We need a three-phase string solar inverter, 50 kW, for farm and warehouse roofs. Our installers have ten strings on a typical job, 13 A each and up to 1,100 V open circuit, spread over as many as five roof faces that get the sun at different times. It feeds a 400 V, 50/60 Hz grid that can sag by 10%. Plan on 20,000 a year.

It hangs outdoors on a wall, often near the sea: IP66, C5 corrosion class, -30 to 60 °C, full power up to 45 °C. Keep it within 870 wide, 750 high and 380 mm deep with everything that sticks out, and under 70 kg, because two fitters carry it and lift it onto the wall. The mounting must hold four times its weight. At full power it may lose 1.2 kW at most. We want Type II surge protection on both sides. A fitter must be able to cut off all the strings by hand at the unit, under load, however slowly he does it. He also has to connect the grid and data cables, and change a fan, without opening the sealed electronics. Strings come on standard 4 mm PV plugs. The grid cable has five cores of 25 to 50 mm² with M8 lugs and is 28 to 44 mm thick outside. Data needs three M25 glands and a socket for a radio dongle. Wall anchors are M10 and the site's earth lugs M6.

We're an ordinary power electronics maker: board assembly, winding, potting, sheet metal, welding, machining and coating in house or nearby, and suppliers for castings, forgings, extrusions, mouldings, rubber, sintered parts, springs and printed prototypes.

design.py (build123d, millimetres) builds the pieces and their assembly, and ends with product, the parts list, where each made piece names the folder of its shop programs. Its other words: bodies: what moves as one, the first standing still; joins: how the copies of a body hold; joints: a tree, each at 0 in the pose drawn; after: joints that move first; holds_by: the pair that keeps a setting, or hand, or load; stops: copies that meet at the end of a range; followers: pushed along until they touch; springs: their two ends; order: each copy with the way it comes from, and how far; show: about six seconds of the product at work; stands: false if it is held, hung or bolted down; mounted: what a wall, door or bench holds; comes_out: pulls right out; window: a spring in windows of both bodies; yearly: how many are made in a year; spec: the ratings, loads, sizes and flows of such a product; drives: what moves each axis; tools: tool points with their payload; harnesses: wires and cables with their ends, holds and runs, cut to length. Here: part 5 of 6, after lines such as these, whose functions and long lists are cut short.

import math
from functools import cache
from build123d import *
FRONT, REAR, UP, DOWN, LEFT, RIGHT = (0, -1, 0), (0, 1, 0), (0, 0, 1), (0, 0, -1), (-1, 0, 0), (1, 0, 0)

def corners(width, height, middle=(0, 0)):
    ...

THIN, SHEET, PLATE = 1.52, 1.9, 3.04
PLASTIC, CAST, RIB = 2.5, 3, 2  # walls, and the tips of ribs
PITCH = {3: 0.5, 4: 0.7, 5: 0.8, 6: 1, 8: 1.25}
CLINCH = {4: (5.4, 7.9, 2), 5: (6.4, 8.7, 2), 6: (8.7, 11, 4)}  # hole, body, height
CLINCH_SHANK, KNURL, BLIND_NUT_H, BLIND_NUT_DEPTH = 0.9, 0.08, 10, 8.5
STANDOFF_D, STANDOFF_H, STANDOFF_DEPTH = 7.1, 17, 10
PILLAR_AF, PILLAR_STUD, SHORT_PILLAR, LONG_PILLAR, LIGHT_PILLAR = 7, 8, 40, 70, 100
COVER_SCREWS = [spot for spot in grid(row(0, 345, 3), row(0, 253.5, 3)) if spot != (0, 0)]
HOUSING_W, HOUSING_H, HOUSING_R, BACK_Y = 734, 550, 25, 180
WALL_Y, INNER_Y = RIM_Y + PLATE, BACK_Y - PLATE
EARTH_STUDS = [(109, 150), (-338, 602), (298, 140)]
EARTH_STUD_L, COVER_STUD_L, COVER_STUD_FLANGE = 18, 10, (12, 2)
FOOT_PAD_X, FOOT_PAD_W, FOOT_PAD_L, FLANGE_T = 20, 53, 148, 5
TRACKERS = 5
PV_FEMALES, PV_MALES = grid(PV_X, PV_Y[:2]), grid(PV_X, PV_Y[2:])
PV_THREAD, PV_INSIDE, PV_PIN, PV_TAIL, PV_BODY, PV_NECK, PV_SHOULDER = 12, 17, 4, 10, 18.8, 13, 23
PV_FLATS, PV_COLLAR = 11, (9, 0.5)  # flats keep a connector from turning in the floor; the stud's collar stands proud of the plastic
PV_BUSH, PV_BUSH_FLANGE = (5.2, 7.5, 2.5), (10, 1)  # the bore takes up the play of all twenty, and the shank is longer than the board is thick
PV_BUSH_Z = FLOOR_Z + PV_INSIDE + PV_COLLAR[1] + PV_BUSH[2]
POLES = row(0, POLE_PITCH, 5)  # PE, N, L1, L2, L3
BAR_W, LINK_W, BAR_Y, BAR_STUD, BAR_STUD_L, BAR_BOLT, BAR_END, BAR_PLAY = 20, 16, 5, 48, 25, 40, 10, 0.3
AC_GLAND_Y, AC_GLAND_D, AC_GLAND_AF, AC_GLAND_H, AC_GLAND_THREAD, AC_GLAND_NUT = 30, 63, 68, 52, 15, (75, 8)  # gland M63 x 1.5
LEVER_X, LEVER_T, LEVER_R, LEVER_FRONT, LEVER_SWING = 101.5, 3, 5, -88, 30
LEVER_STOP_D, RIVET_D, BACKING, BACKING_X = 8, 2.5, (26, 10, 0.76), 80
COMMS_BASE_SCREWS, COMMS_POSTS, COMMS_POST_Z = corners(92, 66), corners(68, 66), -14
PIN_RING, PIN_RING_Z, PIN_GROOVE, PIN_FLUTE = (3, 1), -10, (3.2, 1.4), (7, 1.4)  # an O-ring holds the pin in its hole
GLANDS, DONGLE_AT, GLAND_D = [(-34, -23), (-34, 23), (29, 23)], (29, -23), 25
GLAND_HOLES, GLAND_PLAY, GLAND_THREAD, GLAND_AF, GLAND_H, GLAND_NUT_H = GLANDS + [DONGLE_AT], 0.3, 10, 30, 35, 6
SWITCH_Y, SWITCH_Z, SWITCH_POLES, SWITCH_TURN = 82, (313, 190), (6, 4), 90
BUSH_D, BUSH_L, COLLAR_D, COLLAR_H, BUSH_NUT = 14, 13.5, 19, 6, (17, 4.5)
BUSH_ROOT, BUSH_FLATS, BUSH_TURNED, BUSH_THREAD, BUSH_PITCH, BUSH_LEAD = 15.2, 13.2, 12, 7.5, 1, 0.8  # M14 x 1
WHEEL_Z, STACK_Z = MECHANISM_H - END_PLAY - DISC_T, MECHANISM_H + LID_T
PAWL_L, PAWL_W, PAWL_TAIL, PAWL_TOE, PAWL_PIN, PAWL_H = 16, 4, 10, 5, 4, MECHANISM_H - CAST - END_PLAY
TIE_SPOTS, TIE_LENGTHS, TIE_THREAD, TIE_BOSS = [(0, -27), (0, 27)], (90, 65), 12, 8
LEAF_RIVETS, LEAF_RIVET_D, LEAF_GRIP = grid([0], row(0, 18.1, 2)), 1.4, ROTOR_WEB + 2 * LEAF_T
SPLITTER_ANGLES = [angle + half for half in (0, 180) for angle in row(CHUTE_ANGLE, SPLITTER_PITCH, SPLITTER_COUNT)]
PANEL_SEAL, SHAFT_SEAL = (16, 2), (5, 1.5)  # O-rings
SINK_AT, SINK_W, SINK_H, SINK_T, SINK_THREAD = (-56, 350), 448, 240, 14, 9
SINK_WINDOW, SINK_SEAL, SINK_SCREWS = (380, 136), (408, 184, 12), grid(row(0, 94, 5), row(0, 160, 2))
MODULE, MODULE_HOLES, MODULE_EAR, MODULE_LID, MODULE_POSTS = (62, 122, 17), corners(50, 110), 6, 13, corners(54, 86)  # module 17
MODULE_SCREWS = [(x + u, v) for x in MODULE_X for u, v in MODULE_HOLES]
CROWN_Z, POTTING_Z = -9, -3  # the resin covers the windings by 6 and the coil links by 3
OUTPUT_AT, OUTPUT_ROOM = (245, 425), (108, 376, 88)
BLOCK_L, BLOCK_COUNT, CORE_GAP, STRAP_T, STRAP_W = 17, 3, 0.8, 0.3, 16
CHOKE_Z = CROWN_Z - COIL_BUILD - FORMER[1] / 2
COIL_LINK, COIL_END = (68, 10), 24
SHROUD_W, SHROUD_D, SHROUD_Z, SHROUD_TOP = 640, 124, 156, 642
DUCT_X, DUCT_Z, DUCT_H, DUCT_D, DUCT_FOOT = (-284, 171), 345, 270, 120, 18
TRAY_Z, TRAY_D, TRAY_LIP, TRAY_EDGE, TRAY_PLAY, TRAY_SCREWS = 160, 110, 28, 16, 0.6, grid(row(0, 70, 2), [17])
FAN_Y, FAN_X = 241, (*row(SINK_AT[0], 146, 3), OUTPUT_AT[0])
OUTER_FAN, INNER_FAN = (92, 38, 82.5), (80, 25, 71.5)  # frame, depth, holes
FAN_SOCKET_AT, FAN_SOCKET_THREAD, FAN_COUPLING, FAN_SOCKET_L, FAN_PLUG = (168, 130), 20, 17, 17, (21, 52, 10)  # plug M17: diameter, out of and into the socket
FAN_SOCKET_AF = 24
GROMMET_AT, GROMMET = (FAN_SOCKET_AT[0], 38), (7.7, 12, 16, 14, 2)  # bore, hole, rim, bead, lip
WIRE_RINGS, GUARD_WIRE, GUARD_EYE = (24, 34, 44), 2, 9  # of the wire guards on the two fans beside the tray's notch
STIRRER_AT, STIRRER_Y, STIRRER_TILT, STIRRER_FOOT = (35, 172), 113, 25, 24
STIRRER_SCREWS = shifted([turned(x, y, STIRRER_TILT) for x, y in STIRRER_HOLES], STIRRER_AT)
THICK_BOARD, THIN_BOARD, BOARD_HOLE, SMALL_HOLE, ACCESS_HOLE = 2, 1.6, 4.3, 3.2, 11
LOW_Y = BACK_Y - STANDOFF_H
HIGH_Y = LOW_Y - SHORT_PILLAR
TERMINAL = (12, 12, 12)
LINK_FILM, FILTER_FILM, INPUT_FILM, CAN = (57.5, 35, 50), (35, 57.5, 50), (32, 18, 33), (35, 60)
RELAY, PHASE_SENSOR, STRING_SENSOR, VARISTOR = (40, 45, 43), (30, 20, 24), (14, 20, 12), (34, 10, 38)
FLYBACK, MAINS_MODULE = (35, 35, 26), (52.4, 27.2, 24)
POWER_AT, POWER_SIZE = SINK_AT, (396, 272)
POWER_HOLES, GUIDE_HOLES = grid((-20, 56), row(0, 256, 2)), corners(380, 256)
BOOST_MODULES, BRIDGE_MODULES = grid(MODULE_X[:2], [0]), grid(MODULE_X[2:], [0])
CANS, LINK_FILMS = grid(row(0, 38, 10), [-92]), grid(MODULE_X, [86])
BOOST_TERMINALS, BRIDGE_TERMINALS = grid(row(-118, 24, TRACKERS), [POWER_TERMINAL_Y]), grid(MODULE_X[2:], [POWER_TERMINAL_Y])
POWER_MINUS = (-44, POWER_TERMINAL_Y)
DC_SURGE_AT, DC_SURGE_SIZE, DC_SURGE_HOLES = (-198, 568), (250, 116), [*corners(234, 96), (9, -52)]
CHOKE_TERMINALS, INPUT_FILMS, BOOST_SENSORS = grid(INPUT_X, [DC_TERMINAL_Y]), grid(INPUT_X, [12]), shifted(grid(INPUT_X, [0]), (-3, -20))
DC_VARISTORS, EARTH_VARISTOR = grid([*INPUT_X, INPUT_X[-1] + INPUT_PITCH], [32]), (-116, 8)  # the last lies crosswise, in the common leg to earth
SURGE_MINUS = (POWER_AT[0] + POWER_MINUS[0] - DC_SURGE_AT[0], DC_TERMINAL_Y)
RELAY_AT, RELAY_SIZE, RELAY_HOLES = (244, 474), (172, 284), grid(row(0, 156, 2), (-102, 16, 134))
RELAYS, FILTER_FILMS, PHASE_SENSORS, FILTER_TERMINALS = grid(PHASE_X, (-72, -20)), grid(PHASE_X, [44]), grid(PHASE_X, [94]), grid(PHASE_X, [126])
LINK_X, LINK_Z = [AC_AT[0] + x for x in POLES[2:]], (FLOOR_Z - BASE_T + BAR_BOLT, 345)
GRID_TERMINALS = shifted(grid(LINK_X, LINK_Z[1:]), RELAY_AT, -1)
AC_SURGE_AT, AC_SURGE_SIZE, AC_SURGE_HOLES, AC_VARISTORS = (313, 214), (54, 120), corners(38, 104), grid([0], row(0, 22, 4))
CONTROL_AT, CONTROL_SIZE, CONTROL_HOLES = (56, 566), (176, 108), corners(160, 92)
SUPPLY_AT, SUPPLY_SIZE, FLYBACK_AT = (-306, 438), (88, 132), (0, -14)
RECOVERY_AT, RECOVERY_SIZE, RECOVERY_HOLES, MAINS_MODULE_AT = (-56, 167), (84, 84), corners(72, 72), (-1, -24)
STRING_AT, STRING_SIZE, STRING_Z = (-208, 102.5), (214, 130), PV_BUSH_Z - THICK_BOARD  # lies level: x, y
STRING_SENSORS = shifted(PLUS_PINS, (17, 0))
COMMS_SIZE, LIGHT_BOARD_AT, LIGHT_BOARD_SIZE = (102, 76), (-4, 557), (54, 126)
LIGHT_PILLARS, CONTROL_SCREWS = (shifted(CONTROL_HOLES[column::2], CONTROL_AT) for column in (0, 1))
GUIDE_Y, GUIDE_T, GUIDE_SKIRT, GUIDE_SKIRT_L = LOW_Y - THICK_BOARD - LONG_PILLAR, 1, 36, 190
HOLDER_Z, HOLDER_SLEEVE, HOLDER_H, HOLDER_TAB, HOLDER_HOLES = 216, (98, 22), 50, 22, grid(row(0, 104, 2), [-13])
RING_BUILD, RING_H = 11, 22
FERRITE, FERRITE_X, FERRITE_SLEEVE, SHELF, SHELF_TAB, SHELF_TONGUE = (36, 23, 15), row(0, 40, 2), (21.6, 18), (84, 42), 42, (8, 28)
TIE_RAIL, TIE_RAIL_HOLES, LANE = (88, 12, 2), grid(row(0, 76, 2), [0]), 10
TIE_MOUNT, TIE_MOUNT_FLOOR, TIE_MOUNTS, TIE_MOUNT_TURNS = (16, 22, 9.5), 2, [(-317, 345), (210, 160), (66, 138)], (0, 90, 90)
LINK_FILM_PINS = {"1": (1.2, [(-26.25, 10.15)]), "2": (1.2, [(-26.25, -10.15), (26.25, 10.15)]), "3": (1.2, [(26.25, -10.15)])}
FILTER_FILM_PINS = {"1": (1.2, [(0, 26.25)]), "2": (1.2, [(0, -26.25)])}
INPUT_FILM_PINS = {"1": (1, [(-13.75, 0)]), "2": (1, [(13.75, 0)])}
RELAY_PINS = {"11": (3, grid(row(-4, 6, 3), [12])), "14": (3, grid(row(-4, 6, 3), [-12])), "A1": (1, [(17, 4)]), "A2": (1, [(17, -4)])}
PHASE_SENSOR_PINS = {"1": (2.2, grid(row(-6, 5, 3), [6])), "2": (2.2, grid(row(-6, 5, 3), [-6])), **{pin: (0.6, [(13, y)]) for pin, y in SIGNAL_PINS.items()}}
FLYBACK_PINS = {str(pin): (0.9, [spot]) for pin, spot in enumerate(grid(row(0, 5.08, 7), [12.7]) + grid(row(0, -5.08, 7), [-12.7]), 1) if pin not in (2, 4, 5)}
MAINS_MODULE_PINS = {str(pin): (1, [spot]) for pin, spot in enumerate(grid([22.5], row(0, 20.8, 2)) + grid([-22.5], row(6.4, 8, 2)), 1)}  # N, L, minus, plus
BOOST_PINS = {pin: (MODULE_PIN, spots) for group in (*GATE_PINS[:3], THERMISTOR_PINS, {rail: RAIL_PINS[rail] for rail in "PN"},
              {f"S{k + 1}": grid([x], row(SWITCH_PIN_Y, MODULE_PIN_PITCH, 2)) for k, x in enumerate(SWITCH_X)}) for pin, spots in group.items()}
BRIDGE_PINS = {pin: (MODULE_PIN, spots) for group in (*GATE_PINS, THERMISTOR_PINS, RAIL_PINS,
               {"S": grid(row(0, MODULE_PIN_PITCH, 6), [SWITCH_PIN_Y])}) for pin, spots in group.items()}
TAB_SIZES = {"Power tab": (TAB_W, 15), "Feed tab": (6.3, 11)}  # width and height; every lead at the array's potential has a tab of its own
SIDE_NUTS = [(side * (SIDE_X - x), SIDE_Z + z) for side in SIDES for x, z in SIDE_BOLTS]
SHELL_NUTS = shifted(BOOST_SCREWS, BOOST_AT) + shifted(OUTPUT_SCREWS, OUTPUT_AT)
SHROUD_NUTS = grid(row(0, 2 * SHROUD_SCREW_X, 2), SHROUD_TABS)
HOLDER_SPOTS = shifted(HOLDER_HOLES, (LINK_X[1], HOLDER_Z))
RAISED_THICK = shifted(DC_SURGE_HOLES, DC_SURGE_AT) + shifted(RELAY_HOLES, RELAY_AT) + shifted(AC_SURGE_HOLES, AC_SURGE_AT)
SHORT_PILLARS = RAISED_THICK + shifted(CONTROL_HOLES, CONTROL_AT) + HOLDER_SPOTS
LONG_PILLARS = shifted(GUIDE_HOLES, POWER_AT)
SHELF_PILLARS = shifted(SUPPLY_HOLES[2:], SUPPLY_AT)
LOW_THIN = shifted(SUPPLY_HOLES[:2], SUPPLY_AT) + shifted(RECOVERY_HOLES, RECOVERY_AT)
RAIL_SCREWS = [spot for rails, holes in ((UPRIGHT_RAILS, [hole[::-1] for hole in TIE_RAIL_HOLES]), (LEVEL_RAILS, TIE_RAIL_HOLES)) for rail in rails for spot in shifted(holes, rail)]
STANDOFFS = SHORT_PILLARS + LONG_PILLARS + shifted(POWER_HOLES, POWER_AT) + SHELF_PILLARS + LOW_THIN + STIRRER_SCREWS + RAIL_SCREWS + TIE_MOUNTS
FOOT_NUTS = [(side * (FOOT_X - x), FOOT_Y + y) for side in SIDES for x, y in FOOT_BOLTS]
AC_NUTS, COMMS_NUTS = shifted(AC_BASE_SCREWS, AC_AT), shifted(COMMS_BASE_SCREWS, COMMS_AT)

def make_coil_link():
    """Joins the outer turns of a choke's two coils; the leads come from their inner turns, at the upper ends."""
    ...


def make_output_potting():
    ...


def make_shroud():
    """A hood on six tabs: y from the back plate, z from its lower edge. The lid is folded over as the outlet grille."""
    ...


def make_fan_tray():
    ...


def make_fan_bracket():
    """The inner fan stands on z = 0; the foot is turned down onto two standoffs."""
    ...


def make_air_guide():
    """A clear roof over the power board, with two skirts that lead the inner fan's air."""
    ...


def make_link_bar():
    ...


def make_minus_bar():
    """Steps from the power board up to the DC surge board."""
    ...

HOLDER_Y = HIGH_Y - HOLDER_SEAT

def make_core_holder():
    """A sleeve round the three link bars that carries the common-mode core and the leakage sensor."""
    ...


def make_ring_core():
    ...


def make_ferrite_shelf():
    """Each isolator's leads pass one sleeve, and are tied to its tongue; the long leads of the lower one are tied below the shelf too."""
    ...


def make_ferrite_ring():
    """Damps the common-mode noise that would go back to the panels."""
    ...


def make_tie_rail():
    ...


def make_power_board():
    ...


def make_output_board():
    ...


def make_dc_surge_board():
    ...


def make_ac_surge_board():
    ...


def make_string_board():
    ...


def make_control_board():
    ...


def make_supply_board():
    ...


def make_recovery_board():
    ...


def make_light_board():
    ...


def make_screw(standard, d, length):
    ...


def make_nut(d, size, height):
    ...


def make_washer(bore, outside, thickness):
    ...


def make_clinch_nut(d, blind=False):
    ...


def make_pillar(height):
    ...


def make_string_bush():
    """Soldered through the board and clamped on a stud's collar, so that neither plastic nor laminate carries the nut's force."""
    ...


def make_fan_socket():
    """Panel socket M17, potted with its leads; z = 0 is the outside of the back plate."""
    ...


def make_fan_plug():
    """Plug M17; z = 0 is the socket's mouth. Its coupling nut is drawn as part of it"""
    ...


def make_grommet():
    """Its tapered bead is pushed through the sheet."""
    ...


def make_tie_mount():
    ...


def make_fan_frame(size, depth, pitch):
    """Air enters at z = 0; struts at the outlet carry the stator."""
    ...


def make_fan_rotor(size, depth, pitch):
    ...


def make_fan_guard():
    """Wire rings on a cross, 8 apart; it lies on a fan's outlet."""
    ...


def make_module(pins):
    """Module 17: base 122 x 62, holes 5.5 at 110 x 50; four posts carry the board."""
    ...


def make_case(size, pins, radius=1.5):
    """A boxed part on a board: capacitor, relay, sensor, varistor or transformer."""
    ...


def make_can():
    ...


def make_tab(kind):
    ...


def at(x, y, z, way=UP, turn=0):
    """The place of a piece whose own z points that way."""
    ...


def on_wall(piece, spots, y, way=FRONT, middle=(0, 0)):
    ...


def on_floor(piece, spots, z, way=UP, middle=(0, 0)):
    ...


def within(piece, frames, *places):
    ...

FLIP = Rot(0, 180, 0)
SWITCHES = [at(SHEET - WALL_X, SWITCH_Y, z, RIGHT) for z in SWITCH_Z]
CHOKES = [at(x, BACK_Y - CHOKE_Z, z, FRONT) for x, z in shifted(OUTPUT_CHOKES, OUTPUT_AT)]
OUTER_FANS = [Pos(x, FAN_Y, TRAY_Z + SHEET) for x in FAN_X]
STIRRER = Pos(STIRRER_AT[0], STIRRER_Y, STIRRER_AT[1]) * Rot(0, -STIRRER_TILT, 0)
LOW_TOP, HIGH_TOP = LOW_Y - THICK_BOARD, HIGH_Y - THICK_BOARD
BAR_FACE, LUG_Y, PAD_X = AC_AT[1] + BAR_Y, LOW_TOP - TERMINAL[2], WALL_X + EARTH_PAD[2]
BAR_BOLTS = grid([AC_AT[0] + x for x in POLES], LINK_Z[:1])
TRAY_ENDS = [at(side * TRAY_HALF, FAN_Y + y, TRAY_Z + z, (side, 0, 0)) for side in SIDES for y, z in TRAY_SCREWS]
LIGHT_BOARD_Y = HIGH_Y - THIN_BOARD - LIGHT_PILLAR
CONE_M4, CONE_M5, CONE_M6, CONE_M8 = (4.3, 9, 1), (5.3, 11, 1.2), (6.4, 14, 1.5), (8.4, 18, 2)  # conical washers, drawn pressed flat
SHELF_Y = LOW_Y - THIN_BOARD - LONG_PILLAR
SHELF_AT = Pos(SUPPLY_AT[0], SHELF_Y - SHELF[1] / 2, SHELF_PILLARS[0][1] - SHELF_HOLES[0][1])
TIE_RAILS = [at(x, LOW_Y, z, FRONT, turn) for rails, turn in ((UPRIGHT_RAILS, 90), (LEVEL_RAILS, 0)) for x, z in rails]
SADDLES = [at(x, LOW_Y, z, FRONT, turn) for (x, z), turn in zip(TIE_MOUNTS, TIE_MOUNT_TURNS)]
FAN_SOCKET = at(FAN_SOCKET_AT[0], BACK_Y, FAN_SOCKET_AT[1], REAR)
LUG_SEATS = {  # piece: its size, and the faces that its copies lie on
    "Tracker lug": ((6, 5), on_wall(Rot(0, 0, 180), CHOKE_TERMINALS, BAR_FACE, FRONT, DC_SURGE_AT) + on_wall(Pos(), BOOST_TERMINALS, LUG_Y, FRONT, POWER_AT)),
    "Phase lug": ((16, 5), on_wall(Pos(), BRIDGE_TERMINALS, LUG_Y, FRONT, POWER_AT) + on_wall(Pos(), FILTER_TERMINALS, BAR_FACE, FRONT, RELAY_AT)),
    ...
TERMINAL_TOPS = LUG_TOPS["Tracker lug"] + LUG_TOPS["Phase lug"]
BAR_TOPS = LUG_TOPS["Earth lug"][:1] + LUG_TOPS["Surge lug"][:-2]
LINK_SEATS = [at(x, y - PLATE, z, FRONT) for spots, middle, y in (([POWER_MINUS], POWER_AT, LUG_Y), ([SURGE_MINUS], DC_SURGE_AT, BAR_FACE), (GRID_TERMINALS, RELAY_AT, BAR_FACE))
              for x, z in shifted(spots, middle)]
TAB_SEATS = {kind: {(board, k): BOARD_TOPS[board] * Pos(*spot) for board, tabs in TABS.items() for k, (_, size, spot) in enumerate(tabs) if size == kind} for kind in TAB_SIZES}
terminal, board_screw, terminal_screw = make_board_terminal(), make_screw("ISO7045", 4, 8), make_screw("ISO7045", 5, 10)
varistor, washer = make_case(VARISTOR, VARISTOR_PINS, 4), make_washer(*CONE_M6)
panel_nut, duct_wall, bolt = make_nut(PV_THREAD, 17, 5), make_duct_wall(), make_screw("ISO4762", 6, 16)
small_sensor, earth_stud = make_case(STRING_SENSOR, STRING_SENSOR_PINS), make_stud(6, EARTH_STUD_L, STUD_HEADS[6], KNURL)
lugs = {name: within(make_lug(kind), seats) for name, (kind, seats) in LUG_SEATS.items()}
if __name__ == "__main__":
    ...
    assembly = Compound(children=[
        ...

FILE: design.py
        *within(make_coil_link(), CHOKES, Pos(0, -COIL_END, CROWN_Z - CHOKE_Z)),  # Coil link
        *on_wall(make_output_potting(), [OUTPUT_AT], BACK_Y),  # Output potting
        *on_wall(make_screw("ISO4762", 5, 16), SHELL_NUTS, BACK_Y + FLANGE_T, REAR),  # Shell screw

        Pos(0, BACK_Y, SHROUD_Z) * make_shroud(),  # Shroud-1
        *[Pos(x, BACK_Y + SHROUD_D - THIN, DUCT_Z) * Rot(0, turn, 0) * duct_wall for x, turn in zip(DUCT_X, (180, 0))],  # Duct wall
        *on_wall(make_screw("ISO7045", 4, 10), SHROUD_NUTS, BACK_Y + THIN, REAR),  # Shroud screw
        Pos(0, FAN_Y, TRAY_Z) * make_fan_tray(),  # Fan tray-1
        *within(make_clinch_nut(4), TRAY_ENDS, Pos(0, 0, -SHEET) * FLIP),  # Tray nut
        *within(board_screw, TRAY_ENDS, Pos(0, 0, TRAY_PLAY + THIN)),  # Tray screw
        *within(make_fan_frame(*OUTER_FAN), OUTER_FANS),  # Outer fan frame
        *within(make_fan_rotor(*OUTER_FAN), OUTER_FANS),  # Outer fan rotor
        *within(make_fan_guard(), OUTER_FANS[2:], Pos(0, 0, OUTER_FAN[1])),  # Fan guard
        STIRRER * make_fan_bracket(),  # Fan bracket-1
        STIRRER * make_fan_frame(*INNER_FAN),  # Inner fan frame-1
        STIRRER * make_fan_rotor(*INNER_FAN),  # Inner fan rotor-1
        *within(make_screw("TAPPING", 4.8, 13), OUTER_FANS, *[Pos(*spot, -SHEET) * FLIP for spot in corners(OUTER_FAN[2], OUTER_FAN[2])]),  # Fan screw
        *within(make_screw("TAPPING", 4.8, 13), [STIRRER], *[Pos(*spot, -THIN) * FLIP for spot in corners(INNER_FAN[2], INNER_FAN[2])]),  # Fan screw
        *within(make_screw("TAPPING", 4.8, 13), OUTER_FANS[2:], *[Pos(*spot, OUTER_FAN[1] + GUARD_WIRE) for spot in corners(OUTER_FAN[2], OUTER_FAN[2])]),  # Fan screw
        *on_floor(make_grommet(), [GROMMET_AT], TRAY_Z, UP, (0, FAN_Y)),  # Tray grommet
        FAN_SOCKET * make_fan_socket(),  # Fan socket-1
        FAN_SOCKET * Pos(0, 0, FAN_SOCKET_L) * make_fan_plug(),  # Fan plug-1
        *on_wall(make_nut(FAN_SOCKET_THREAD, FAN_SOCKET_AF, 4), [FAN_SOCKET_AT], INNER_Y),  # Fan socket nut

        Pos(*STRING_AT, STRING_Z) * make_string_board(),  # String board-1
        *on_floor(make_string_bush(), PV_FEMALES + PV_MALES, PV_BUSH_Z),  # String bush
        *on_floor(make_washer(*CONE_M4), PV_FEMALES + PV_MALES, PV_BUSH_Z + PV_BUSH_FLANGE[1]),  # String washer
        *on_floor(make_nut(PV_PIN, 7, 3.2), PV_FEMALES + PV_MALES, PV_BUSH_Z + PV_BUSH_FLANGE[1] + CONE_M4[2]),  # String nut
        *on_floor(small_sensor, STRING_SENSORS, STRING_Z + THICK_BOARD, UP, STRING_AT),  # String sensor
        *on_wall(make_power_board(), [POWER_AT], LOW_Y),  # Power board
        *on_wall(make_module(BOOST_PINS), BOOST_MODULES, BACK_Y, FRONT, SINK_AT),  # Boost module
        *on_wall(make_module(BRIDGE_PINS), BRIDGE_MODULES, BACK_Y, FRONT, SINK_AT),  # Bridge module
        *on_wall(make_screw("ISO4762", 5, 14), MODULE_SCREWS, BACK_Y - MODULE_EAR, FRONT, SINK_AT),  # Module screw
        *on_wall(make_can(), CANS, LOW_TOP, FRONT, POWER_AT),  # Link capacitor
        *on_wall(make_case(LINK_FILM, LINK_FILM_PINS, 8), LINK_FILMS, LOW_TOP, FRONT, POWER_AT),  # Film capacitor
        *on_wall(terminal, BOOST_TERMINALS + BRIDGE_TERMINALS + [POWER_MINUS], LOW_TOP, FRONT, POWER_AT),  # Power terminal
        *on_wall(make_dc_surge_board(), [DC_SURGE_AT], HIGH_Y),  # DC surge board
        *on_wall(make_case(INPUT_FILM, INPUT_FILM_PINS), INPUT_FILMS, HIGH_TOP, FRONT, DC_SURGE_AT),  # Input capacitor
        *on_wall(small_sensor, BOOST_SENSORS, HIGH_TOP, FRONT, DC_SURGE_AT),  # Boost sensor
        *on_wall(varistor, DC_VARISTORS, HIGH_TOP, FRONT, DC_SURGE_AT),  # DC varistor
        *on_wall(Rot(0, 0, 90) * varistor, [EARTH_VARISTOR], HIGH_TOP, FRONT, DC_SURGE_AT),  # DC varistor
        *on_wall(terminal, CHOKE_TERMINALS + [SURGE_MINUS], HIGH_TOP, FRONT, DC_SURGE_AT),  # Input terminal
        *on_wall(make_output_board(), [RELAY_AT], HIGH_Y),  # Output board
        *on_wall(make_case(RELAY, RELAY_PINS), RELAYS, HIGH_TOP, FRONT, RELAY_AT),  # Grid relay
        *on_wall(make_case(FILTER_FILM, FILTER_FILM_PINS, 12), FILTER_FILMS, HIGH_TOP, FRONT, RELAY_AT),  # Filter capacitor
        *on_wall(make_case(PHASE_SENSOR, PHASE_SENSOR_PINS), PHASE_SENSORS, HIGH_TOP, FRONT, RELAY_AT),  # Phase sensor
        *on_wall(terminal, FILTER_TERMINALS + GRID_TERMINALS, HIGH_TOP, FRONT, RELAY_AT),  # Output terminal
        *on_wall(make_ac_surge_board(), [AC_SURGE_AT], HIGH_Y),  # AC surge board
        *on_wall(varistor, AC_VARISTORS, HIGH_TOP, FRONT, AC_SURGE_AT),  # AC varistor
        *on_wall(make_control_board(), [CONTROL_AT], HIGH_Y),  # Control board
        *on_wall(make_pillar(LIGHT_PILLAR), LIGHT_PILLARS, HIGH_Y - THIN_BOARD),  # Light pillar
        *on_wall(make_light_board(), [LIGHT_BOARD_AT], LIGHT_BOARD_Y),  # Light board
        *on_wall(board_screw, LIGHT_PILLARS, LIGHT_BOARD_Y - THIN_BOARD),  # Light screw
        *on_wall(make_supply_board(), [SUPPLY_AT], LOW_Y),  # Supply board
        *on_wall(make_case(FLYBACK, FLYBACK_PINS, 5), [FLYBACK_AT], LOW_Y - THIN_BOARD, FRONT, SUPPLY_AT),  # Flyback transformer
        *on_wall(make_recovery_board(), [RECOVERY_AT], LOW_Y),  # Recovery board
        *on_wall(make_case(MAINS_MODULE, MAINS_MODULE_PINS), [MAINS_MODULE_AT], LOW_Y - THIN_BOARD, FRONT, RECOVERY_AT),  # Mains module
        *within(make_tab("Power tab"), TAB_SEATS["Power tab"].values()),  # Power tab
        *within(make_tab("Feed tab"), TAB_SEATS["Feed tab"].values()),  # Feed tab
        *on_wall(make_pillar(SHORT_PILLAR), SHORT_PILLARS, LOW_Y),  # Short pillar
        *on_wall(make_pillar(LONG_PILLAR), LONG_PILLARS, LOW_TOP),  # Long pillar
        *on_wall(make_pillar(LONG_PILLAR), SHELF_PILLARS, LOW_Y - THIN_BOARD),  # Long pillar
        SHELF_AT * make_ferrite_shelf(),  # Ferrite shelf-1
        *within(make_ferrite_ring(), [SHELF_AT], *[Pos(x, 0) for x in FERRITE_X]),  # Ferrite ring
        *on_wall(board_screw, SHELF_PILLARS, SHELF_Y - PLASTIC),  # Shelf screw
        *within(make_tie_rail(), TIE_RAILS),  # Tie rail
        *on_wall(board_screw, RAIL_SCREWS, LOW_Y - TIE_RAIL[2]),  # Rail screw
        *within(make_tie_mount(), SADDLES),  # Tie mount
        *on_wall(board_screw, TIE_MOUNTS, LOW_Y - TIE_MOUNT_FLOOR),  # Mount screw
        *on_wall(make_air_guide(), [POWER_AT], GUIDE_Y),  # Air guide
        *on_wall(board_screw, LONG_PILLARS, GUIDE_Y - GUIDE_T),  # Guide screw
        *on_wall(board_screw, POWER_HOLES, LOW_TOP, FRONT, POWER_AT),  # Board screw
        *on_wall(board_screw, LOW_THIN, LOW_Y - THIN_BOARD),  # Board screw
        *on_wall(board_screw, RAISED_THICK, HIGH_TOP),  # Board screw
        *on_wall(board_screw, CONTROL_SCREWS, HIGH_Y - THIN_BOARD),  # Board screw
        *on_wall(board_screw, STIRRER_SCREWS, LOW_Y - THIN),  # Bracket screw

        at(POWER_AT[0] + POWER_MINUS[0], LUG_Y, POWER_AT[1] + POWER_MINUS[1], FRONT) * make_minus_bar(),  # Minus bar-1
        *on_wall(make_link_bar(), BAR_BOLTS[2:], BAR_FACE),  # Link bar
        Pos(LINK_X[1], HOLDER_Y, HOLDER_Z) * make_core_holder(),  # Core holder-1
        Pos(LINK_X[1], HOLDER_Y, HOLDER_Z) * make_ring_core(),  # Ring core-1
        Pos(LINK_X[1], HOLDER_Y, HOLDER_Z + RING_H) * make_ring_core(),  # Leakage sensor-1
        *on_wall(board_screw, HOLDER_SPOTS, HIGH_Y - PLASTIC),  # Holder screw
        *within(make_washer(*CONE_M6), BAR_TOPS),  # Bar washer
        *within(make_screw("ISO7045", 6, 14), BAR_TOPS, Pos(0, 0, CONE_M6[2])),  # Bar bolt
        *within(make_washer(*CONE_M5), LINK_SEATS),  # Link washer
        *within(terminal_screw, LINK_SEATS, Pos(0, 0, CONE_M5[2])),  # Bar screw
        *lugs["Tracker lug"],  # Tracker lug
        *lugs["Phase lug"],  # Phase lug
        *lugs["Earth lug"],  # Earth lug
        *lugs["Surge lug"],  # Surge lug
        *lugs["Bond lug"],  # Bond lug
        *within(make_washer(*CONE_M5), TERMINAL_TOPS),  # Lug washer
        *within(terminal_screw, TERMINAL_TOPS, Pos(0, 0, CONE_M5[2])),  # Lug screw
    ])


# ---- The product: pieces, joins, motion, order
def each(name, count, first=0):
    """The names of so many copies (or of one for each place in a list), after the first ones."""
    return [f"{name}-{first + k + 1}" for k in range(count if isinstance(count, int) else len(count))]


def made(names, material, finish, **more):
    return {name: {"folder": name.lower().replace(" ", "_"), "material": material, "finish": finish, **more} for name in names.split(", ")}


def bought(names, what, finish="stainless steel", **more):
    return {name: {"bought": what, "finish": finish, **more} for name in names.split(", ")}


def thread(male, d, start, end, pitch=None, spot=(0, 0)):
    return {"male": male, "d": d, "pitch": pitch or PITCH[d], "from": [*spot, start], "to": [*spot, end]}


def joined(copies, other, how):
    return [[copy, other, how] for copy in copies]


def paired(copies, others, how):
    return [[copy, other, how] for copy, other in zip(copies, others)]


def put(copies, way=None, travel=30, **more):
    return {"put": copies.split(", ") if isinstance(copies, str) else copies, **({"from": way, "travel": travel} if way else {}), **more}


def group(name, *steps):
    return {"group": name, "steps": list(steps)}


def point(place):
    return [round(v, 3) for v in place.position]


DARK, LIGHT, CHARCOAL, BOX_PLASTIC, TINNED = "#626262 paint", "#e4e3e2 paint", "#484848 paint", "#3e3e3e plastic", "tin"
POLE_COUNT, SWITCH_SIZES, CONNECTORS = sum(SWITCH_POLES), ("Long", "Short"), len(PV_FEMALES + PV_MALES)
OUTER_FAN_NAME, INNER_FAN_NAME = "fan 92 x 38 with brushless motor, 24 V 18 W, IP68, ball bearings, tachometer", "fan 80 x 25 with brushless motor, 24 V 4 W, ball bearings, tachometer"
PV_NAMES = {f"PV {kind}": f"PV panel connector, {kind}, 1500 V 30 A, IP68, with collared stud M4" for kind in ("female", "male")}
STIRRER_WAY = (-math.sin(math.radians(STIRRER_TILT)), 0, math.cos(math.radians(STIRRER_TILT)))

pieces = {
    **made("Back plate, Housing wall, Housing floor, Rim frame", "aluminium 5052-H32", DARK),
    **made("Earth pad", "aluminium 6061-T6", "aluminium"),
    **made("Cover", "aluminium 5052-H32", LIGHT),
    **made("Cover gasket", "foam", "black foam"),
    **made("Badge, Fan bracket", "aluminium 5052-H32", "aluminium"),
    **made("Lens", "PC V0", "#19d2f5 plastic"),
    **made("Left foot, Right foot", "aluminium A380", CHARCOAL),
    **made("Left side plate, Right side plate", "aluminium A380", LIGHT),
    **made("Wall bracket", "mild steel S235", LIGHT),
    **made("AC base, Comms base, Core holder, Ferrite shelf", "PBT-GF30 V0", BOX_PLASTIC),
    **made("AC box, Comms box", "PC V0", BOX_PLASTIC),
    **made("AC lever, Comms lock", "PA6-GF30 V0", BOX_PLASTIC),
    **made("Lock pin", "PA6", "black plastic"),
    **made("Lever backing", "stainless steel 304", "stainless steel"),
    **made("Switch shaft", "stainless steel 17-4PH", "stainless steel"),  # a hand's 5 N m give 270 MPa in the seal's groove
    **made("Long pole shaft, Short pole shaft", "steel C45", "blackened steel"),
    **made("Long tie sleeve, Short tie sleeve", "G10 laminate", "#b8c090 plastic"),
    **made("Stop buffer", "rubber PU", "black rubber"),
    **made("Lever pin", "stainless steel 304", "blackened steel"),
    **made("AC base gasket, AC box seal, Comms base gasket, Comms box seal, Duct plug, Sink gasket, Boost gasket, Output gasket", "rubber EPDM", "black rubber"),
    **made("Terminal bar, Link bar, Minus bar, Coil link", "copper ETP", TINNED),
    **made("Knob", "PA6-GF30 V0", "#2c2c2c plastic"),
    **made("Switch housing", "zinc", "zinc", threads=[thread(True, BUSH_D, BUSH_THREAD - BUSH_L, -BUSH_L, BUSH_PITCH)]),
    **made("Switch cam, Latch wheel, Pawl", "sintered steel", "blackened steel"),
    **made("Drive spring, Pawl spring", "spring steel", "steel"),
    **made("Arc splitter", "steel DC01", "nickel"),
    **made("Switch deck, Switch cap", "BMC", "grey plastic"),
    **made("Switch lid, Switch rotor, End plate", "PBT-GF30 V0", "#d8d2c0 plastic"),
    **made("Short contact, Long contact", "copper ETP", "silver"),
    **made("Contact leaf", "beryllium copper", "silver", flexible=True),
    **made("Heat sink", "aluminium 6063-T6", "aluminium"),
    **made("Boost shell, Output shell", "aluminium A380", DARK),
    **made("Boost pad, Gap spacer", "aramid paper", "#e6dcb4 plastic"),
    **made("Boost core", "powder core iron", "black plastic"),
    **made("Boost winding, Output coil", "copper winding", "copper"),
    **made("Boost potting, Output potting", "cast polyurethane", "#8c8c88 plastic"),
    **made("Core yoke, Core block", "powder core iron", "grey plastic"),
    **made("Core strap", "stainless steel 304", "stainless steel", flexible=True),
    **made("Coil former", "insulation winding", "#e6dcb4 plastic"),
    **made("Ring core", "nanocrystalline iron ribbon", "#28503c plastic"),
    **made("Shroud, Duct wall, Fan tray", "aluminium 5052-H32", DARK),
    **made("Ferrite ring", "ceramic ferrite MnZn", "#28503c plastic"),
    **made("Air guide", "PC V0", "clear"),
    **made("Tie rail", "PC V0", "black plastic"),
    **made("Power board, Output board, DC surge board, AC surge board, String board, Control board, Supply board, Recovery board, Comms board, Light board", "FR4", "green plastic"),

    # Machine screws without a conical washer come with a locking patch, which their standard names leave out
    **bought("Cover screw", "ISO7380 M5x12"),
    **bought("Sealing washer", "bonded sealing washer M5 x 11, stainless, sealing over its whole face", material="stainless steel 304"),
    **bought("Foot bolt, Side bolt", "ISO4762 M6x16"),
    **bought("Shell screw", "ISO4762 M5x16"),
    **bought("AC base screw, Module screw", "ISO4762 M5x14"),
    **bought("Comms base screw, Hook screw", "ISO4762 M4x12"),
    **bought("Long tie screw", f"ISO4762 M4x{TIE_LENGTHS[0]}"),
    **bought("Short tie screw", f"ISO4762 M4x{TIE_LENGTHS[1]}"),
    **bought("Earth screw", "ISO7045 M6x12"),
    **bought("Bar bolt", "ISO7045 M6x14"),
    **bought("Sink screw, Bar screw, Lug screw", "ISO7045 M5x10"),
    **bought("Shroud screw", "ISO7045 M4x10"),
    **bought("Lever screw", "ISO7045 M4x12"),
    **bought("Lever rivet", f"RIVET {RIVET_D}x{LEVER_T + BACKING[2]:g}"),
    **bought("Leaf rivet", f"RIVET {LEAF_RIVET_D}x{LEAF_GRIP:g}"),
    **bought("Board screw, Light screw, Guide screw, Bracket screw, Holder screw, Shelf screw, Rail screw, Mount screw, Tray screw", "ISO7045 M4x8"),
    **bought("Comms board screw", "TAPPING 2.9x9.5"),
    **bought("Toe screw", "TAPPING 3.5x13"),
    **bought("Fan screw", "TAPPING 4.8x13"),
    **bought("Knob screw", "ISO4026 M3x4"),
    **bought("Pawl pin", f"ISO2338 {PAWL_PIN}x{STACK_Z}"),
    **bought("Earth nut", "ISO4032 M6"),
    **bought("Terminal nut", "ISO4032 M8"),
    **bought("AC base washer", "ISO7089 M5"),
    **bought("Comms base washer", "ISO7089 M4"),
    **bought("String nut", "ISO4032 M4"),
    **bought("String washer", "conical spring washer DIN 6796 M4", material="stainless steel 304"),
    **bought("Bar washer, Earth washer", "conical spring washer DIN 6796 M6", material="stainless steel 304"),
    **bought("Link washer, Lug washer", "conical spring washer DIN 6796 M5", material="stainless steel 304"),
    **bought("Terminal washer", "conical spring washer DIN 6796 M8", material="stainless steel 304"),
    **{name: {"bought": f"ring cable lug DIN 46234, {section} mm2, for a {d} mm stud", "finish": TINNED, "material": "copper ETP"} for name, ((section, d), _) in LUG_SEATS.items()},
    **bought("Tray nut", "CLINCH M4"),
    **bought("Bar nut", "CLINCH M6"),
    **bought("Earth stud", f"headed self-clinching stud M6 x {EARTH_STUD_L}", material="stainless steel 304", threads=[thread(True, 6, PLATE, EARTH_STUD_L)]),
    **bought("Cover stud", "flanged earthing weld stud M6 x 10", "aluminium", material="aluminium 5052-H32", threads=[thread(True, 6, 0, COVER_STUD_L)]),
    **bought("Cover tab", "angled earthing tab 6.3 x 0.8, for a 6 mm stud", TINNED, material="brass C260"),
    **bought("Terminal stud", f"headed self-clinching stud M8 x {BAR_STUD_L}", material="stainless steel 304", threads=[thread(True, 8, PLATE, BAR_STUD_L)]),
    **bought("Lever insert", "INSERT M4x8", "brass"),
    **bought("Knob insert", "INSERT M3x4", "brass"),
    **bought("Panel seal", "ORING {}x{}".format(*PANEL_SEAL), "black rubber"),
    **bought("Pin ring", "ORING {}x{}".format(*PIN_RING), "black rubber"),
    **bought("Shaft seal", "ORING {}x{}".format(*SHAFT_SEAL), "black rubber"),
    **{name: {"bought": f"blind self-clinching nut M{d}", "finish": "stainless steel", "material": "stainless steel 304",
              "threads": [thread(False, d, -CLINCH_SHANK, BLIND_NUT_DEPTH)]} for name, d in [("Rim nut", 5), *[(f"Blind nut M{d}", d) for d in CLINCH]]},
    **bought("Standoff", "blind self-clinching standoff M4 x 17", material="stainless steel 304", threads=[thread(False, 4, STANDOFF_H, STANDOFF_H - STANDOFF_DEPTH)]),
    **{name: {"bought": f"hexagon pillar M4 x {height}, male and female", "finish": "zinc steel", "material": "steel",
              "threads": [thread(True, 4, 0, -PILLAR_STUD), thread(False, 4, height, height - STANDOFF_DEPTH)]}
       for name, height in (("Short pillar", SHORT_PILLAR), ("Long pillar", LONG_PILLAR), ("Light pillar", LIGHT_PILLAR))},
    # Connectors, vent, glands and sockets come with a sealing ring under the shoulder, drawn as part of their body
    **{name: {"bought": unit, "finish": "#222222 plastic", "material": "PC V0", "grams": 11, "threads": [thread(True, PV_THREAD, 0, 12, 1.5)]} for name, unit in PV_NAMES.items()},
    **{f"{name} stud": {"bought": unit, "finish": TINNED, "material": "brass C360", "threads": [thread(True, PV_PIN, PV_COLLAR[1], PV_TAIL)]} for name, unit in PV_NAMES.items()},
    **bought("String bush", "solder-in flanged power bush, bore 5.2, for a board of 2", TINNED, material="brass C360"),
    **bought("Breather", "membrane vent M12 x 1.5, IP68", "black plastic", material="PA6", grams=4, threads=[thread(True, PV_THREAD, 0, -GLAND_THREAD, 1.5)]),
    **bought("Panel nut", "lock nut M12 x 1.5", "black plastic", material="PA6-GF30", threads=[thread(False, PV_THREAD, 0, 5, 1.5)]),
    **bought("Signal gland", "cable gland M25 x 1.5 with blanking plug, IP68", "#2a2a2a plastic", material="PA6", grams=20, threads=[thread(True, GLAND_D, 0, -GLAND_THREAD, 1.5)]),
    # The grid cable's gland is longer than the feet are high. It travels pointing into its box, and the fitter turns it round once the inverter hangs
    **bought("AC gland", "cable gland M63 x 1.5 with clamping claws and blanking plug, for cables of 28 to 44, strain relief to EN 62444, IP68", "#2a2a2a plastic", material="PA6", grams=120,
             threads=[thread(True, AC_GLAND_D, 0, -AC_GLAND_THREAD, 1.5)]),
    **bought("AC gland nut", "lock nut M63 x 1.5", "black plastic", material="PA6-GF30", threads=[thread(False, AC_GLAND_D, 0, AC_GLAND_NUT[1], 1.5)]),
    **bought("Dongle socket", "dongle panel socket M25 with cap, 5 V, IP66", "#2a2a2a plastic", material="PA6", grams=30, threads=[thread(True, GLAND_D, 0, -GLAND_THREAD, 1.5)]),
    **bought("Gland lock nut", "lock nut M25 x 1.5", "black plastic", material="PA6-GF30", threads=[thread(False, GLAND_D, 0, GLAND_NUT_H, 1.5)]),
    **bought("Fan socket", "panel socket M17, 17 poles, sealed, with leads, IP67", "nickel", material="zinc", grams=30,
             threads=[thread(True, FAN_SOCKET_THREAD, 0, -GLAND_THREAD, 1.5), thread(True, FAN_COUPLING, FAN_SOCKET_L, FAN_SOCKET_L - FAN_PLUG[2] - 2, 1)]),
    **bought("Fan plug", "cable plug M17, 17 poles, IP67", "nickel", material="zinc", grams=45, threads=[thread(False, FAN_COUPLING, -FAN_PLUG[2], 0, 1)]),
    **bought("Fan socket nut", "lock nut M20 x 1.5", "nickel", material="brass C360", threads=[thread(False, FAN_SOCKET_THREAD, 0, 4, 1.5)]),
    **bought("Tie mount", "screw-on saddle for cable ties, 22 x 16", "black plastic", material="PA6"),
    **bought("Tray grommet", "cable grommet 8 x 12", "black rubber", material="rubber EPDM"),
    **bought("Switch collar", "spacer ring 14.2 x 19 x 6", "#555555 paint", material="aluminium 6061-T6"),
    **bought("Bush nut", "panel nut M14 x 1", material="stainless steel 304", threads=[thread(False, BUSH_D, 0, BUSH_NUT[1], BUSH_PITCH)]),
    **bought("Outer fan frame", OUTER_FAN_NAME, "black plastic", material="PBT-GF30 V0", grams=180),
    **bought("Outer fan rotor", OUTER_FAN_NAME, "black plastic", material="PBT-GF30 V0", grams=80),
    **bought("Inner fan frame", INNER_FAN_NAME, "black plastic", material="PBT-GF30 V0", grams=75),
    **bought("Inner fan rotor", INNER_FAN_NAME, "black plastic", material="PBT-GF30 V0", grams=35),
    **bought("Fan guard", "wire finger guard for a 92 mm fan, stainless", material="stainless steel 304"),
    **bought("Boost module", "IGBT triple boost module 122 x 62 x 17, 1200 V 3 x 50 A, loss 85 W, thermal paste applied", "#e8e4d8 plastic", grams=340),
    **bought("Bridge module", "IGBT three-level leg module 122 x 62 x 17, 1200 V 200 A, loss 150 W, thermal paste applied", "#e8e4d8 plastic", grams=345),
    **bought("Link capacitor", "electrolytic capacitor 390 uF 600 V, 35 x 60", "black plastic", grams=85),
    **bought("Film capacitor", "DC link film capacitor 2 x 45 uF 700 V", "#9a9a98 plastic", grams=125),
    **bought("Input capacitor", "film capacitor 6 uF 1300 V", "#9a9a98 plastic", grams=24),
    **bought("Filter capacitor", "AC filter film capacitor 30 uF 350 V", "black plastic", grams=125),
    **bought("DC varistor", "varistor 34 mm, 670 V DC 20 kA, with thermal fuse", "#1f6fd0 plastic", grams=35),
    **bought("AC varistor", "varistor 34 mm, 385 V AC 20 kA, with thermal fuse", "#1f6fd0 plastic", grams=32),
    **bought("Grid relay", "board relay 100 A 400 V AC, coil 12 V, gap 4 mm", "black plastic", grams=130),
    **bought("Phase sensor", "Hall current sensor 200 A, 5 V, 10 mV/A", "black plastic", grams=38),
    **bought("String sensor", "Hall current sensor 25 A, 5 V", "#1f6fd0 plastic", grams=6),
    **bought("Boost sensor", "Hall current sensor 50 A, 5 V", "#1f6fd0 plastic", grams=6),
    **bought("Leakage sensor", "residual current sensor type B 300 mA, window 98 x 22", "#1f4fb0 plastic", grams=140),
    **bought("Flyback transformer", "flyback transformer ETD34, 200 to 1100 V in, 24 V and 12 V out, 18 V auxiliary, reinforced insulation", "#c8a028 plastic", grams=75),
    **bought("Mains module", "potted board converter, 85 to 305 V AC in, 12 V 1.8 A out", "black plastic", grams=60),
    **{kind: {"bought": f"solder-in tab terminal {width} mm", "finish": TINNED, "material": "brass C260"} for kind, (width, _) in TAB_SIZES.items()},
    **bought("Power terminal, Input terminal, Output terminal", "solder-in screw terminal M5, 160 A", TINNED, material="brass C360", threads=[thread(False, 5, TERMINAL[2], 0)]),
}

BACK_PLATE_NUTS = each("Blind nut M4", SHROUD_NUTS) + each("Blind nut M5", SHELL_NUTS) + each("Blind nut M6", SIDE_NUTS)
BACK_PLATE_POSTS = each("Standoff", STANDOFFS) + each("Earth stud", EARTH_STUDS)
FLOOR_NUTS = each("Blind nut M4", COMMS_NUTS, len(SHROUD_NUTS)) + each("Blind nut M5", AC_NUTS, len(SHELL_NUTS)) + each("Blind nut M6", FOOT_NUTS, len(SIDE_NUTS))
BOND_STUD = f"Earth stud-{len(EARTH_STUDS) + 1}"
PV_COPIES = [copy for name, spots in zip(PV_NAMES, (PV_FEMALES, PV_MALES)) for copy in each(name, spots) + each(f"{name} stud", spots)]
MODULES = each("Boost module", BOOST_MODULES) + each("Bridge module", BRIDGE_MODULES)

BOARD_PARTS = {
    "String board": each("String sensor", STRING_SENSORS) + each("String bush", CONNECTORS),
    "Power board": each("Link capacitor", CANS) + each("Film capacitor", LINK_FILMS) + each("Power terminal", BOOST_TERMINALS + BRIDGE_TERMINALS + [POWER_MINUS]),
    "DC surge board": each("Input capacitor", INPUT_FILMS) + each("DC varistor", [*DC_VARISTORS, EARTH_VARISTOR]) + each("Boost sensor", BOOST_SENSORS)
                      + each("Input terminal", CHOKE_TERMINALS + [SURGE_MINUS]),
    "Output board": each("Grid relay", RELAYS) + each("Filter capacitor", FILTER_FILMS) + each("Phase sensor", PHASE_SENSORS)
                    + each("Output terminal", FILTER_TERMINALS + GRID_TERMINALS),
    "AC surge board": each("AC varistor", AC_VARISTORS),
    "Supply board": ["Flyback transformer-1"],
    "Recovery board": ["Mains module-1"],
}
TAB_COPIES = {key: copy for kind, seats in TAB_SEATS.items() for key, copy in zip(seats, each(kind, seats))}
for (board, _), copy in TAB_COPIES.items():
    BOARD_PARTS[board].append(copy)


def choke_leg(choke):
    """The layers of an output choke's two legs, from the lower yoke up."""
    layers = []
    for k in range(BLOCK_COUNT + 1):
        layers.append(each("Gap spacer", 2, 2 * (choke * (BLOCK_COUNT + 1) + k)))
        layers.append(each("Core block", 2, 2 * (choke * BLOCK_COUNT + k)))
    return layers[:-1]


def choke_joins(choke):
    yokes, plates, coils, formers = (each(name, 2, 2 * choke) for name in ("Core yoke", "End plate", "Output coil", "Coil former"))
    stack = [2 * yokes[:1], *choke_leg(choke), 2 * yokes[1:]]
    return [*[join for lower, upper in zip(stack, stack[1:]) for join in paired(lower, upper, "glue")], *paired(coils, formers, "glue"), *joined(coils, f"Coil link-{choke + 1}", "solder"),
            *joined([*yokes, *plates, *coils, f"Core strap-{choke + 1}"], "Output potting-1", "glue")]


def choke_steps(choke):
    yokes, plates, coils, formers = (each(name, 2, 2 * choke) for name in ("Core yoke", "End plate", "Output coil", "Coil former"))
    return [group(f"coils {choke + 1}", put(f"Coil link-{choke + 1}"), put(coils, REAR)),
            group(f"output choke {choke + 1}", put(yokes[0]), *[put(layer, UP) for layer in choke_leg(choke)], put(plates[0], UP, 70),
                  put(formers, UP, 70), put(f"@coils {choke + 1}", UP, 70), put(plates[1], UP), put(yokes[1], UP),
                  put(f"Core strap-{choke + 1}", in_place="threaded"))]  # made as a ring here, though its seam is welded once it is drawn tight


def switch_poles(switch):
    return range(sum(SWITCH_POLES[:switch]), sum(SWITCH_POLES[:switch + 1]))


def switch_steps(switch):
    n, poles, size, plates = switch + 1, switch_poles(switch), SWITCH_SIZES[switch], len(SPLITTER_ANGLES)
    mechanism = [each("Stop buffer", 2, 2 * switch), f"Drive spring-{n}", f"Latch wheel-{n}", each("Pawl", 2, 2 * switch), f"Pawl spring-{n}", f"Switch lid-{n}"]
    stack = [copies for k in poles for copies in (f"Switch deck-{k + 1}", f"Short contact-{k + 1}, Long contact-{k + 1}", [f"@rotor {k + 1}", *each("Arc splitter", plates, plates * k)])]
    return [*[group(f"rotor {k + 1}", put(f"Switch rotor-{k + 1}"), put(f"Contact leaf-{2 * k + 1}", LEFT), put(f"Contact leaf-{2 * k + 2}", RIGHT),
                    put(each("Leaf rivet", 2, 2 * k), RIGHT)) for k in poles],
            group(f"spindle {n}", put(f"Switch shaft-{n}"), put(f"Shaft seal-{n}", LEFT), put(f"Switch cam-{n}", RIGHT)),
            group(f"isolator {n}", put(f"Switch housing-{n}"), put(each("Pawl pin", 2, 2 * switch), RIGHT), put(f"@spindle {n}", RIGHT, 60),
                  *[put(copies, RIGHT) for copies in mechanism], put(f"{size} pole shaft-1", RIGHT), *[put(copies, RIGHT, 90) for copies in stack],
                  put(each(f"{size} tie sleeve", TIE_SPOTS), RIGHT, 90), put(f"Switch cap-{n}", RIGHT), put(each(f"{size} tie screw", TIE_SPOTS), RIGHT, 100),
                  put(f"Panel seal-{n}", LEFT, 40)),
            put(f"@isolator {n}", path=[[65, 0, 0], [0, -130, 0]])]


joins = [
    # TIG seams, ground flush outside
    *joined(["Housing wall-1", "Housing floor-1"], "Back plate-1", "weld"),
    *joined(["Housing wall-1", "Housing floor-1"], "Rim frame-1", "weld"),
    *joined(["Housing floor-1", "Earth pad-1"], "Housing wall-1", "weld"),
    *joined(each("Duct wall", 2), "Shroud-1", "weld"),  # spot welds
    ["Cover stud-1", "Cover-1", "weld"],  # by capacitor discharge, which leaves the face unmarked
    # Nuts, standoffs and studs in sheet and bars are clinched: pressed in until the metal flows into their groove
    *joined(BACK_PLATE_NUTS + BACK_PLATE_POSTS, "Back plate-1", "press"),
    *joined([*FLOOR_NUTS, BOND_STUD], "Housing floor-1", "press"),
    *joined(each("Rim nut", COVER_SCREWS), "Rim frame-1", "press"),
    *joined(each("Tray nut", TRAY_ENDS), "Fan tray-1", "press"),
    *joined(["Cover gasket-1", "Badge-1", "Lens-1"], "Cover-1", "glue"),
    *joined(each("Terminal bar", POLES), "AC base-1", "glue"),  # the resin only seals their sleeves
    *paired(each("Terminal stud", POLES) + each("Bar nut", POLES), 2 * each("Terminal bar", POLES), "press"),
    *joined(each("Lever insert", 2), "AC base-1", "press"),  # melted in
    *joined(each("Lever pin", 2), "AC box-1", "press"),  # knurled
    ["AC box seal-1", "AC base-1", "glue"],
    ["Comms box seal-1", "Comms base-1", "glue"],
    ["Duct plug-1", "Comms base-1", "press"],
    *paired(each("Knob insert", 2), each("Knob", 2), "press"),  # melted in
    *paired(each("Switch shaft", 2), each("Switch cam", 2), "press"),  # only against play: the square drives, and the collar keeps the shaft in
    *[join for n in range(len(SWITCHES)) for join in joined(each("Pawl pin", 2, 2 * n), f"Switch housing-{n + 1}", "press")],
    # In the chokes only the pads and the layers of the legs are glued as such; the potting resin bonds the rest
    *paired(each("Boost winding", TRACKERS), each("Boost core", TRACKERS), "glue"),
    *joined(each("Boost pad", TRACKERS), "Boost shell-1", "glue"),
    *joined(each("Boost winding", TRACKERS) + ["Boost shell-1"], "Boost potting-1", "glue"),
    *[join for choke in range(len(CHOKES)) for join in choke_joins(choke)],
    ["Output shell-1", "Output potting-1", "glue"],
    *joined(each("Ferrite ring", FERRITE_X), "Ferrite shelf-1", "glue"),
    ["Ring core-1", "Core holder-1", "glue"],
    ["Leakage sensor-1", "Ring core-1", "glue"],
    *[join for board, parts in BOARD_PARTS.items() for join in joined(parts, board + "-1", "solder")],
    *joined(MODULES, "Power board-1", "solder"),
]

order = [
    group("back plate", put("Back plate-1"), put(BACK_PLATE_NUTS, FRONT), put(BACK_PLATE_POSTS, REAR)),
    group("floor", put("Housing floor-1"), put(FLOOR_NUTS, UP), put(BOND_STUD, DOWN)),
    put("@back plate"), put("Housing wall-1", FRONT), put("@floor", DOWN), put("Rim frame-1", FRONT), put("Earth pad-1", RIGHT),
    # The rim is drilled through one jig plate once the housing is welded, and only then gets its nuts
    *[put(copy, path=[[0, 15, 0], [-x / 10, 0, -z / 10], [0, -60, 0]]) for copy, (x, z) in zip(each("Rim nut", COVER_SCREWS), COVER_SCREWS)],
    put("Left foot-1, Right foot-1", DOWN), put(each("Foot bolt", FOOT_NUTS), DOWN),

    group("sink", put("Heat sink-1"), put("Sink gasket-1", FRONT)),
    put("@sink", REAR), put(each("Sink screw", SINK_SCREWS), FRONT),
    *[group(f"boost choke {k + 1}", put(f"Boost core-{k + 1}"), put(f"Boost winding-{k + 1}", in_place="wound")) for k in range(TRACKERS)],
    group("boost box", put("Boost shell-1"), put(each("Boost pad", TRACKERS), FRONT, 80), *[put(f"@boost choke {k + 1}", FRONT, 80) for k in range(TRACKERS)],
          put("Boost potting-1", in_place="poured"), put("Boost gasket-1", FRONT)),
    *[step for choke in range(len(CHOKES)) for step in choke_steps(choke)],
    group("output box", put("Output shell-1"), *[put(f"@output choke {k + 1}", FRONT, 90) for k in range(len(CHOKES))],
          put("Output potting-1", in_place="poured"), put("Output gasket-1", FRONT)),
    put("@boost box", REAR, 130), put("@output box", REAR, 130), put(each("Shell screw", SHELL_NUTS), REAR),
    put("Fan socket-1", REAR), put("Fan socket nut-1", path=[[0, -20, 0], [0, 0, 20], [0, -170, 0]]),
    put(each("Tie rail", TIE_RAILS) + each("Tie mount", TIE_MOUNTS), FRONT, 170), put(each("Rail screw", RAIL_SCREWS) + each("Mount screw", TIE_MOUNTS), FRONT, 180),

    put(PV_COPIES + ["Breather-1"], DOWN), put(each("Panel nut", CONNECTORS + 1), UP, 20),
    *[group(board.lower(), put(board + "-1"), put(parts, UP if board == "String board" else FRONT), *[put(MODULES, REAR)] * (board == "Power board"))
      for board, parts in BOARD_PARTS.items()],
    put("@string board", path=[[0, 0, 20], [0, -190, 0]]), put(each("String washer", CONNECTORS), UP, 20), put(each("String nut", CONNECTORS), UP, 20),
    *[group(f"pole {k + 1}", put(f"Terminal bar-{k + 1}"), put(f"Terminal stud-{k + 1}", UP)) for k in range(len(POLES))],
    group("ac base", put("AC base-1"), put(each("Lever insert", 2), FRONT), *[put(f"@pole {k + 1}", DOWN, 90) for k in range(len(POLES))],
          put(each("Toe screw", POLES), DOWN, 50), put(each("Bar nut", POLES), REAR), put("AC base gasket-1", UP, 60), put("AC box seal-1", DOWN)),
    put("@ac base", path=[[0, 0, -60]]), put(each("AC base washer", AC_NUTS), DOWN), put(each("AC base screw", AC_NUTS), DOWN),
    put(each("Terminal washer", POLES), DOWN), put(each("Terminal nut", POLES), DOWN),
    group("comms base", put("Comms base-1"), put("Comms base gasket-1", UP), put("Comms box seal-1", DOWN)),
    put("@comms base", DOWN), put(each("Comms base washer", COMMS_NUTS), DOWN), put(each("Comms base screw", COMMS_NUTS), DOWN),
    put("Comms board-1", DOWN), put(each("Comms board screw", COMMS_POSTS), DOWN),
    *switch_steps(0), *switch_steps(1),
    put(each("Switch collar", 2), LEFT), put(each("Bush nut", 2), LEFT),
    *[step for n in (1, 2) for step in (group(f"knob {n}", put(f"Knob-{n}"), put(f"Knob insert-{n}", DOWN)), put(f"@knob {n}", LEFT))],
    put(each("Knob screw", 2), DOWN, 10),

    put("@power board", FRONT, 190), put(each("Module screw", MODULE_SCREWS), FRONT), put("@supply board", path=[[0, -70, 0], [20, 0, 0], [0, -120, 0]]),
    put("@recovery board", FRONT, 170), put(each("Short pillar", SHORT_PILLARS) + each("Long pillar", LONG_PILLARS + SHELF_PILLARS), FRONT),
    put("@dc surge board", FRONT, 130), put("@output board", FRONT, 130), put("@ac surge board", FRONT, 130), put("Control board-1", FRONT, 130),
    put(each("Board screw", POWER_HOLES + LOW_THIN), FRONT, 190), put(each("Board screw", RAISED_THICK + CONTROL_SCREWS, len(POWER_HOLES + LOW_THIN)), FRONT),
    put(each("Light pillar", LIGHT_PILLARS), FRONT),
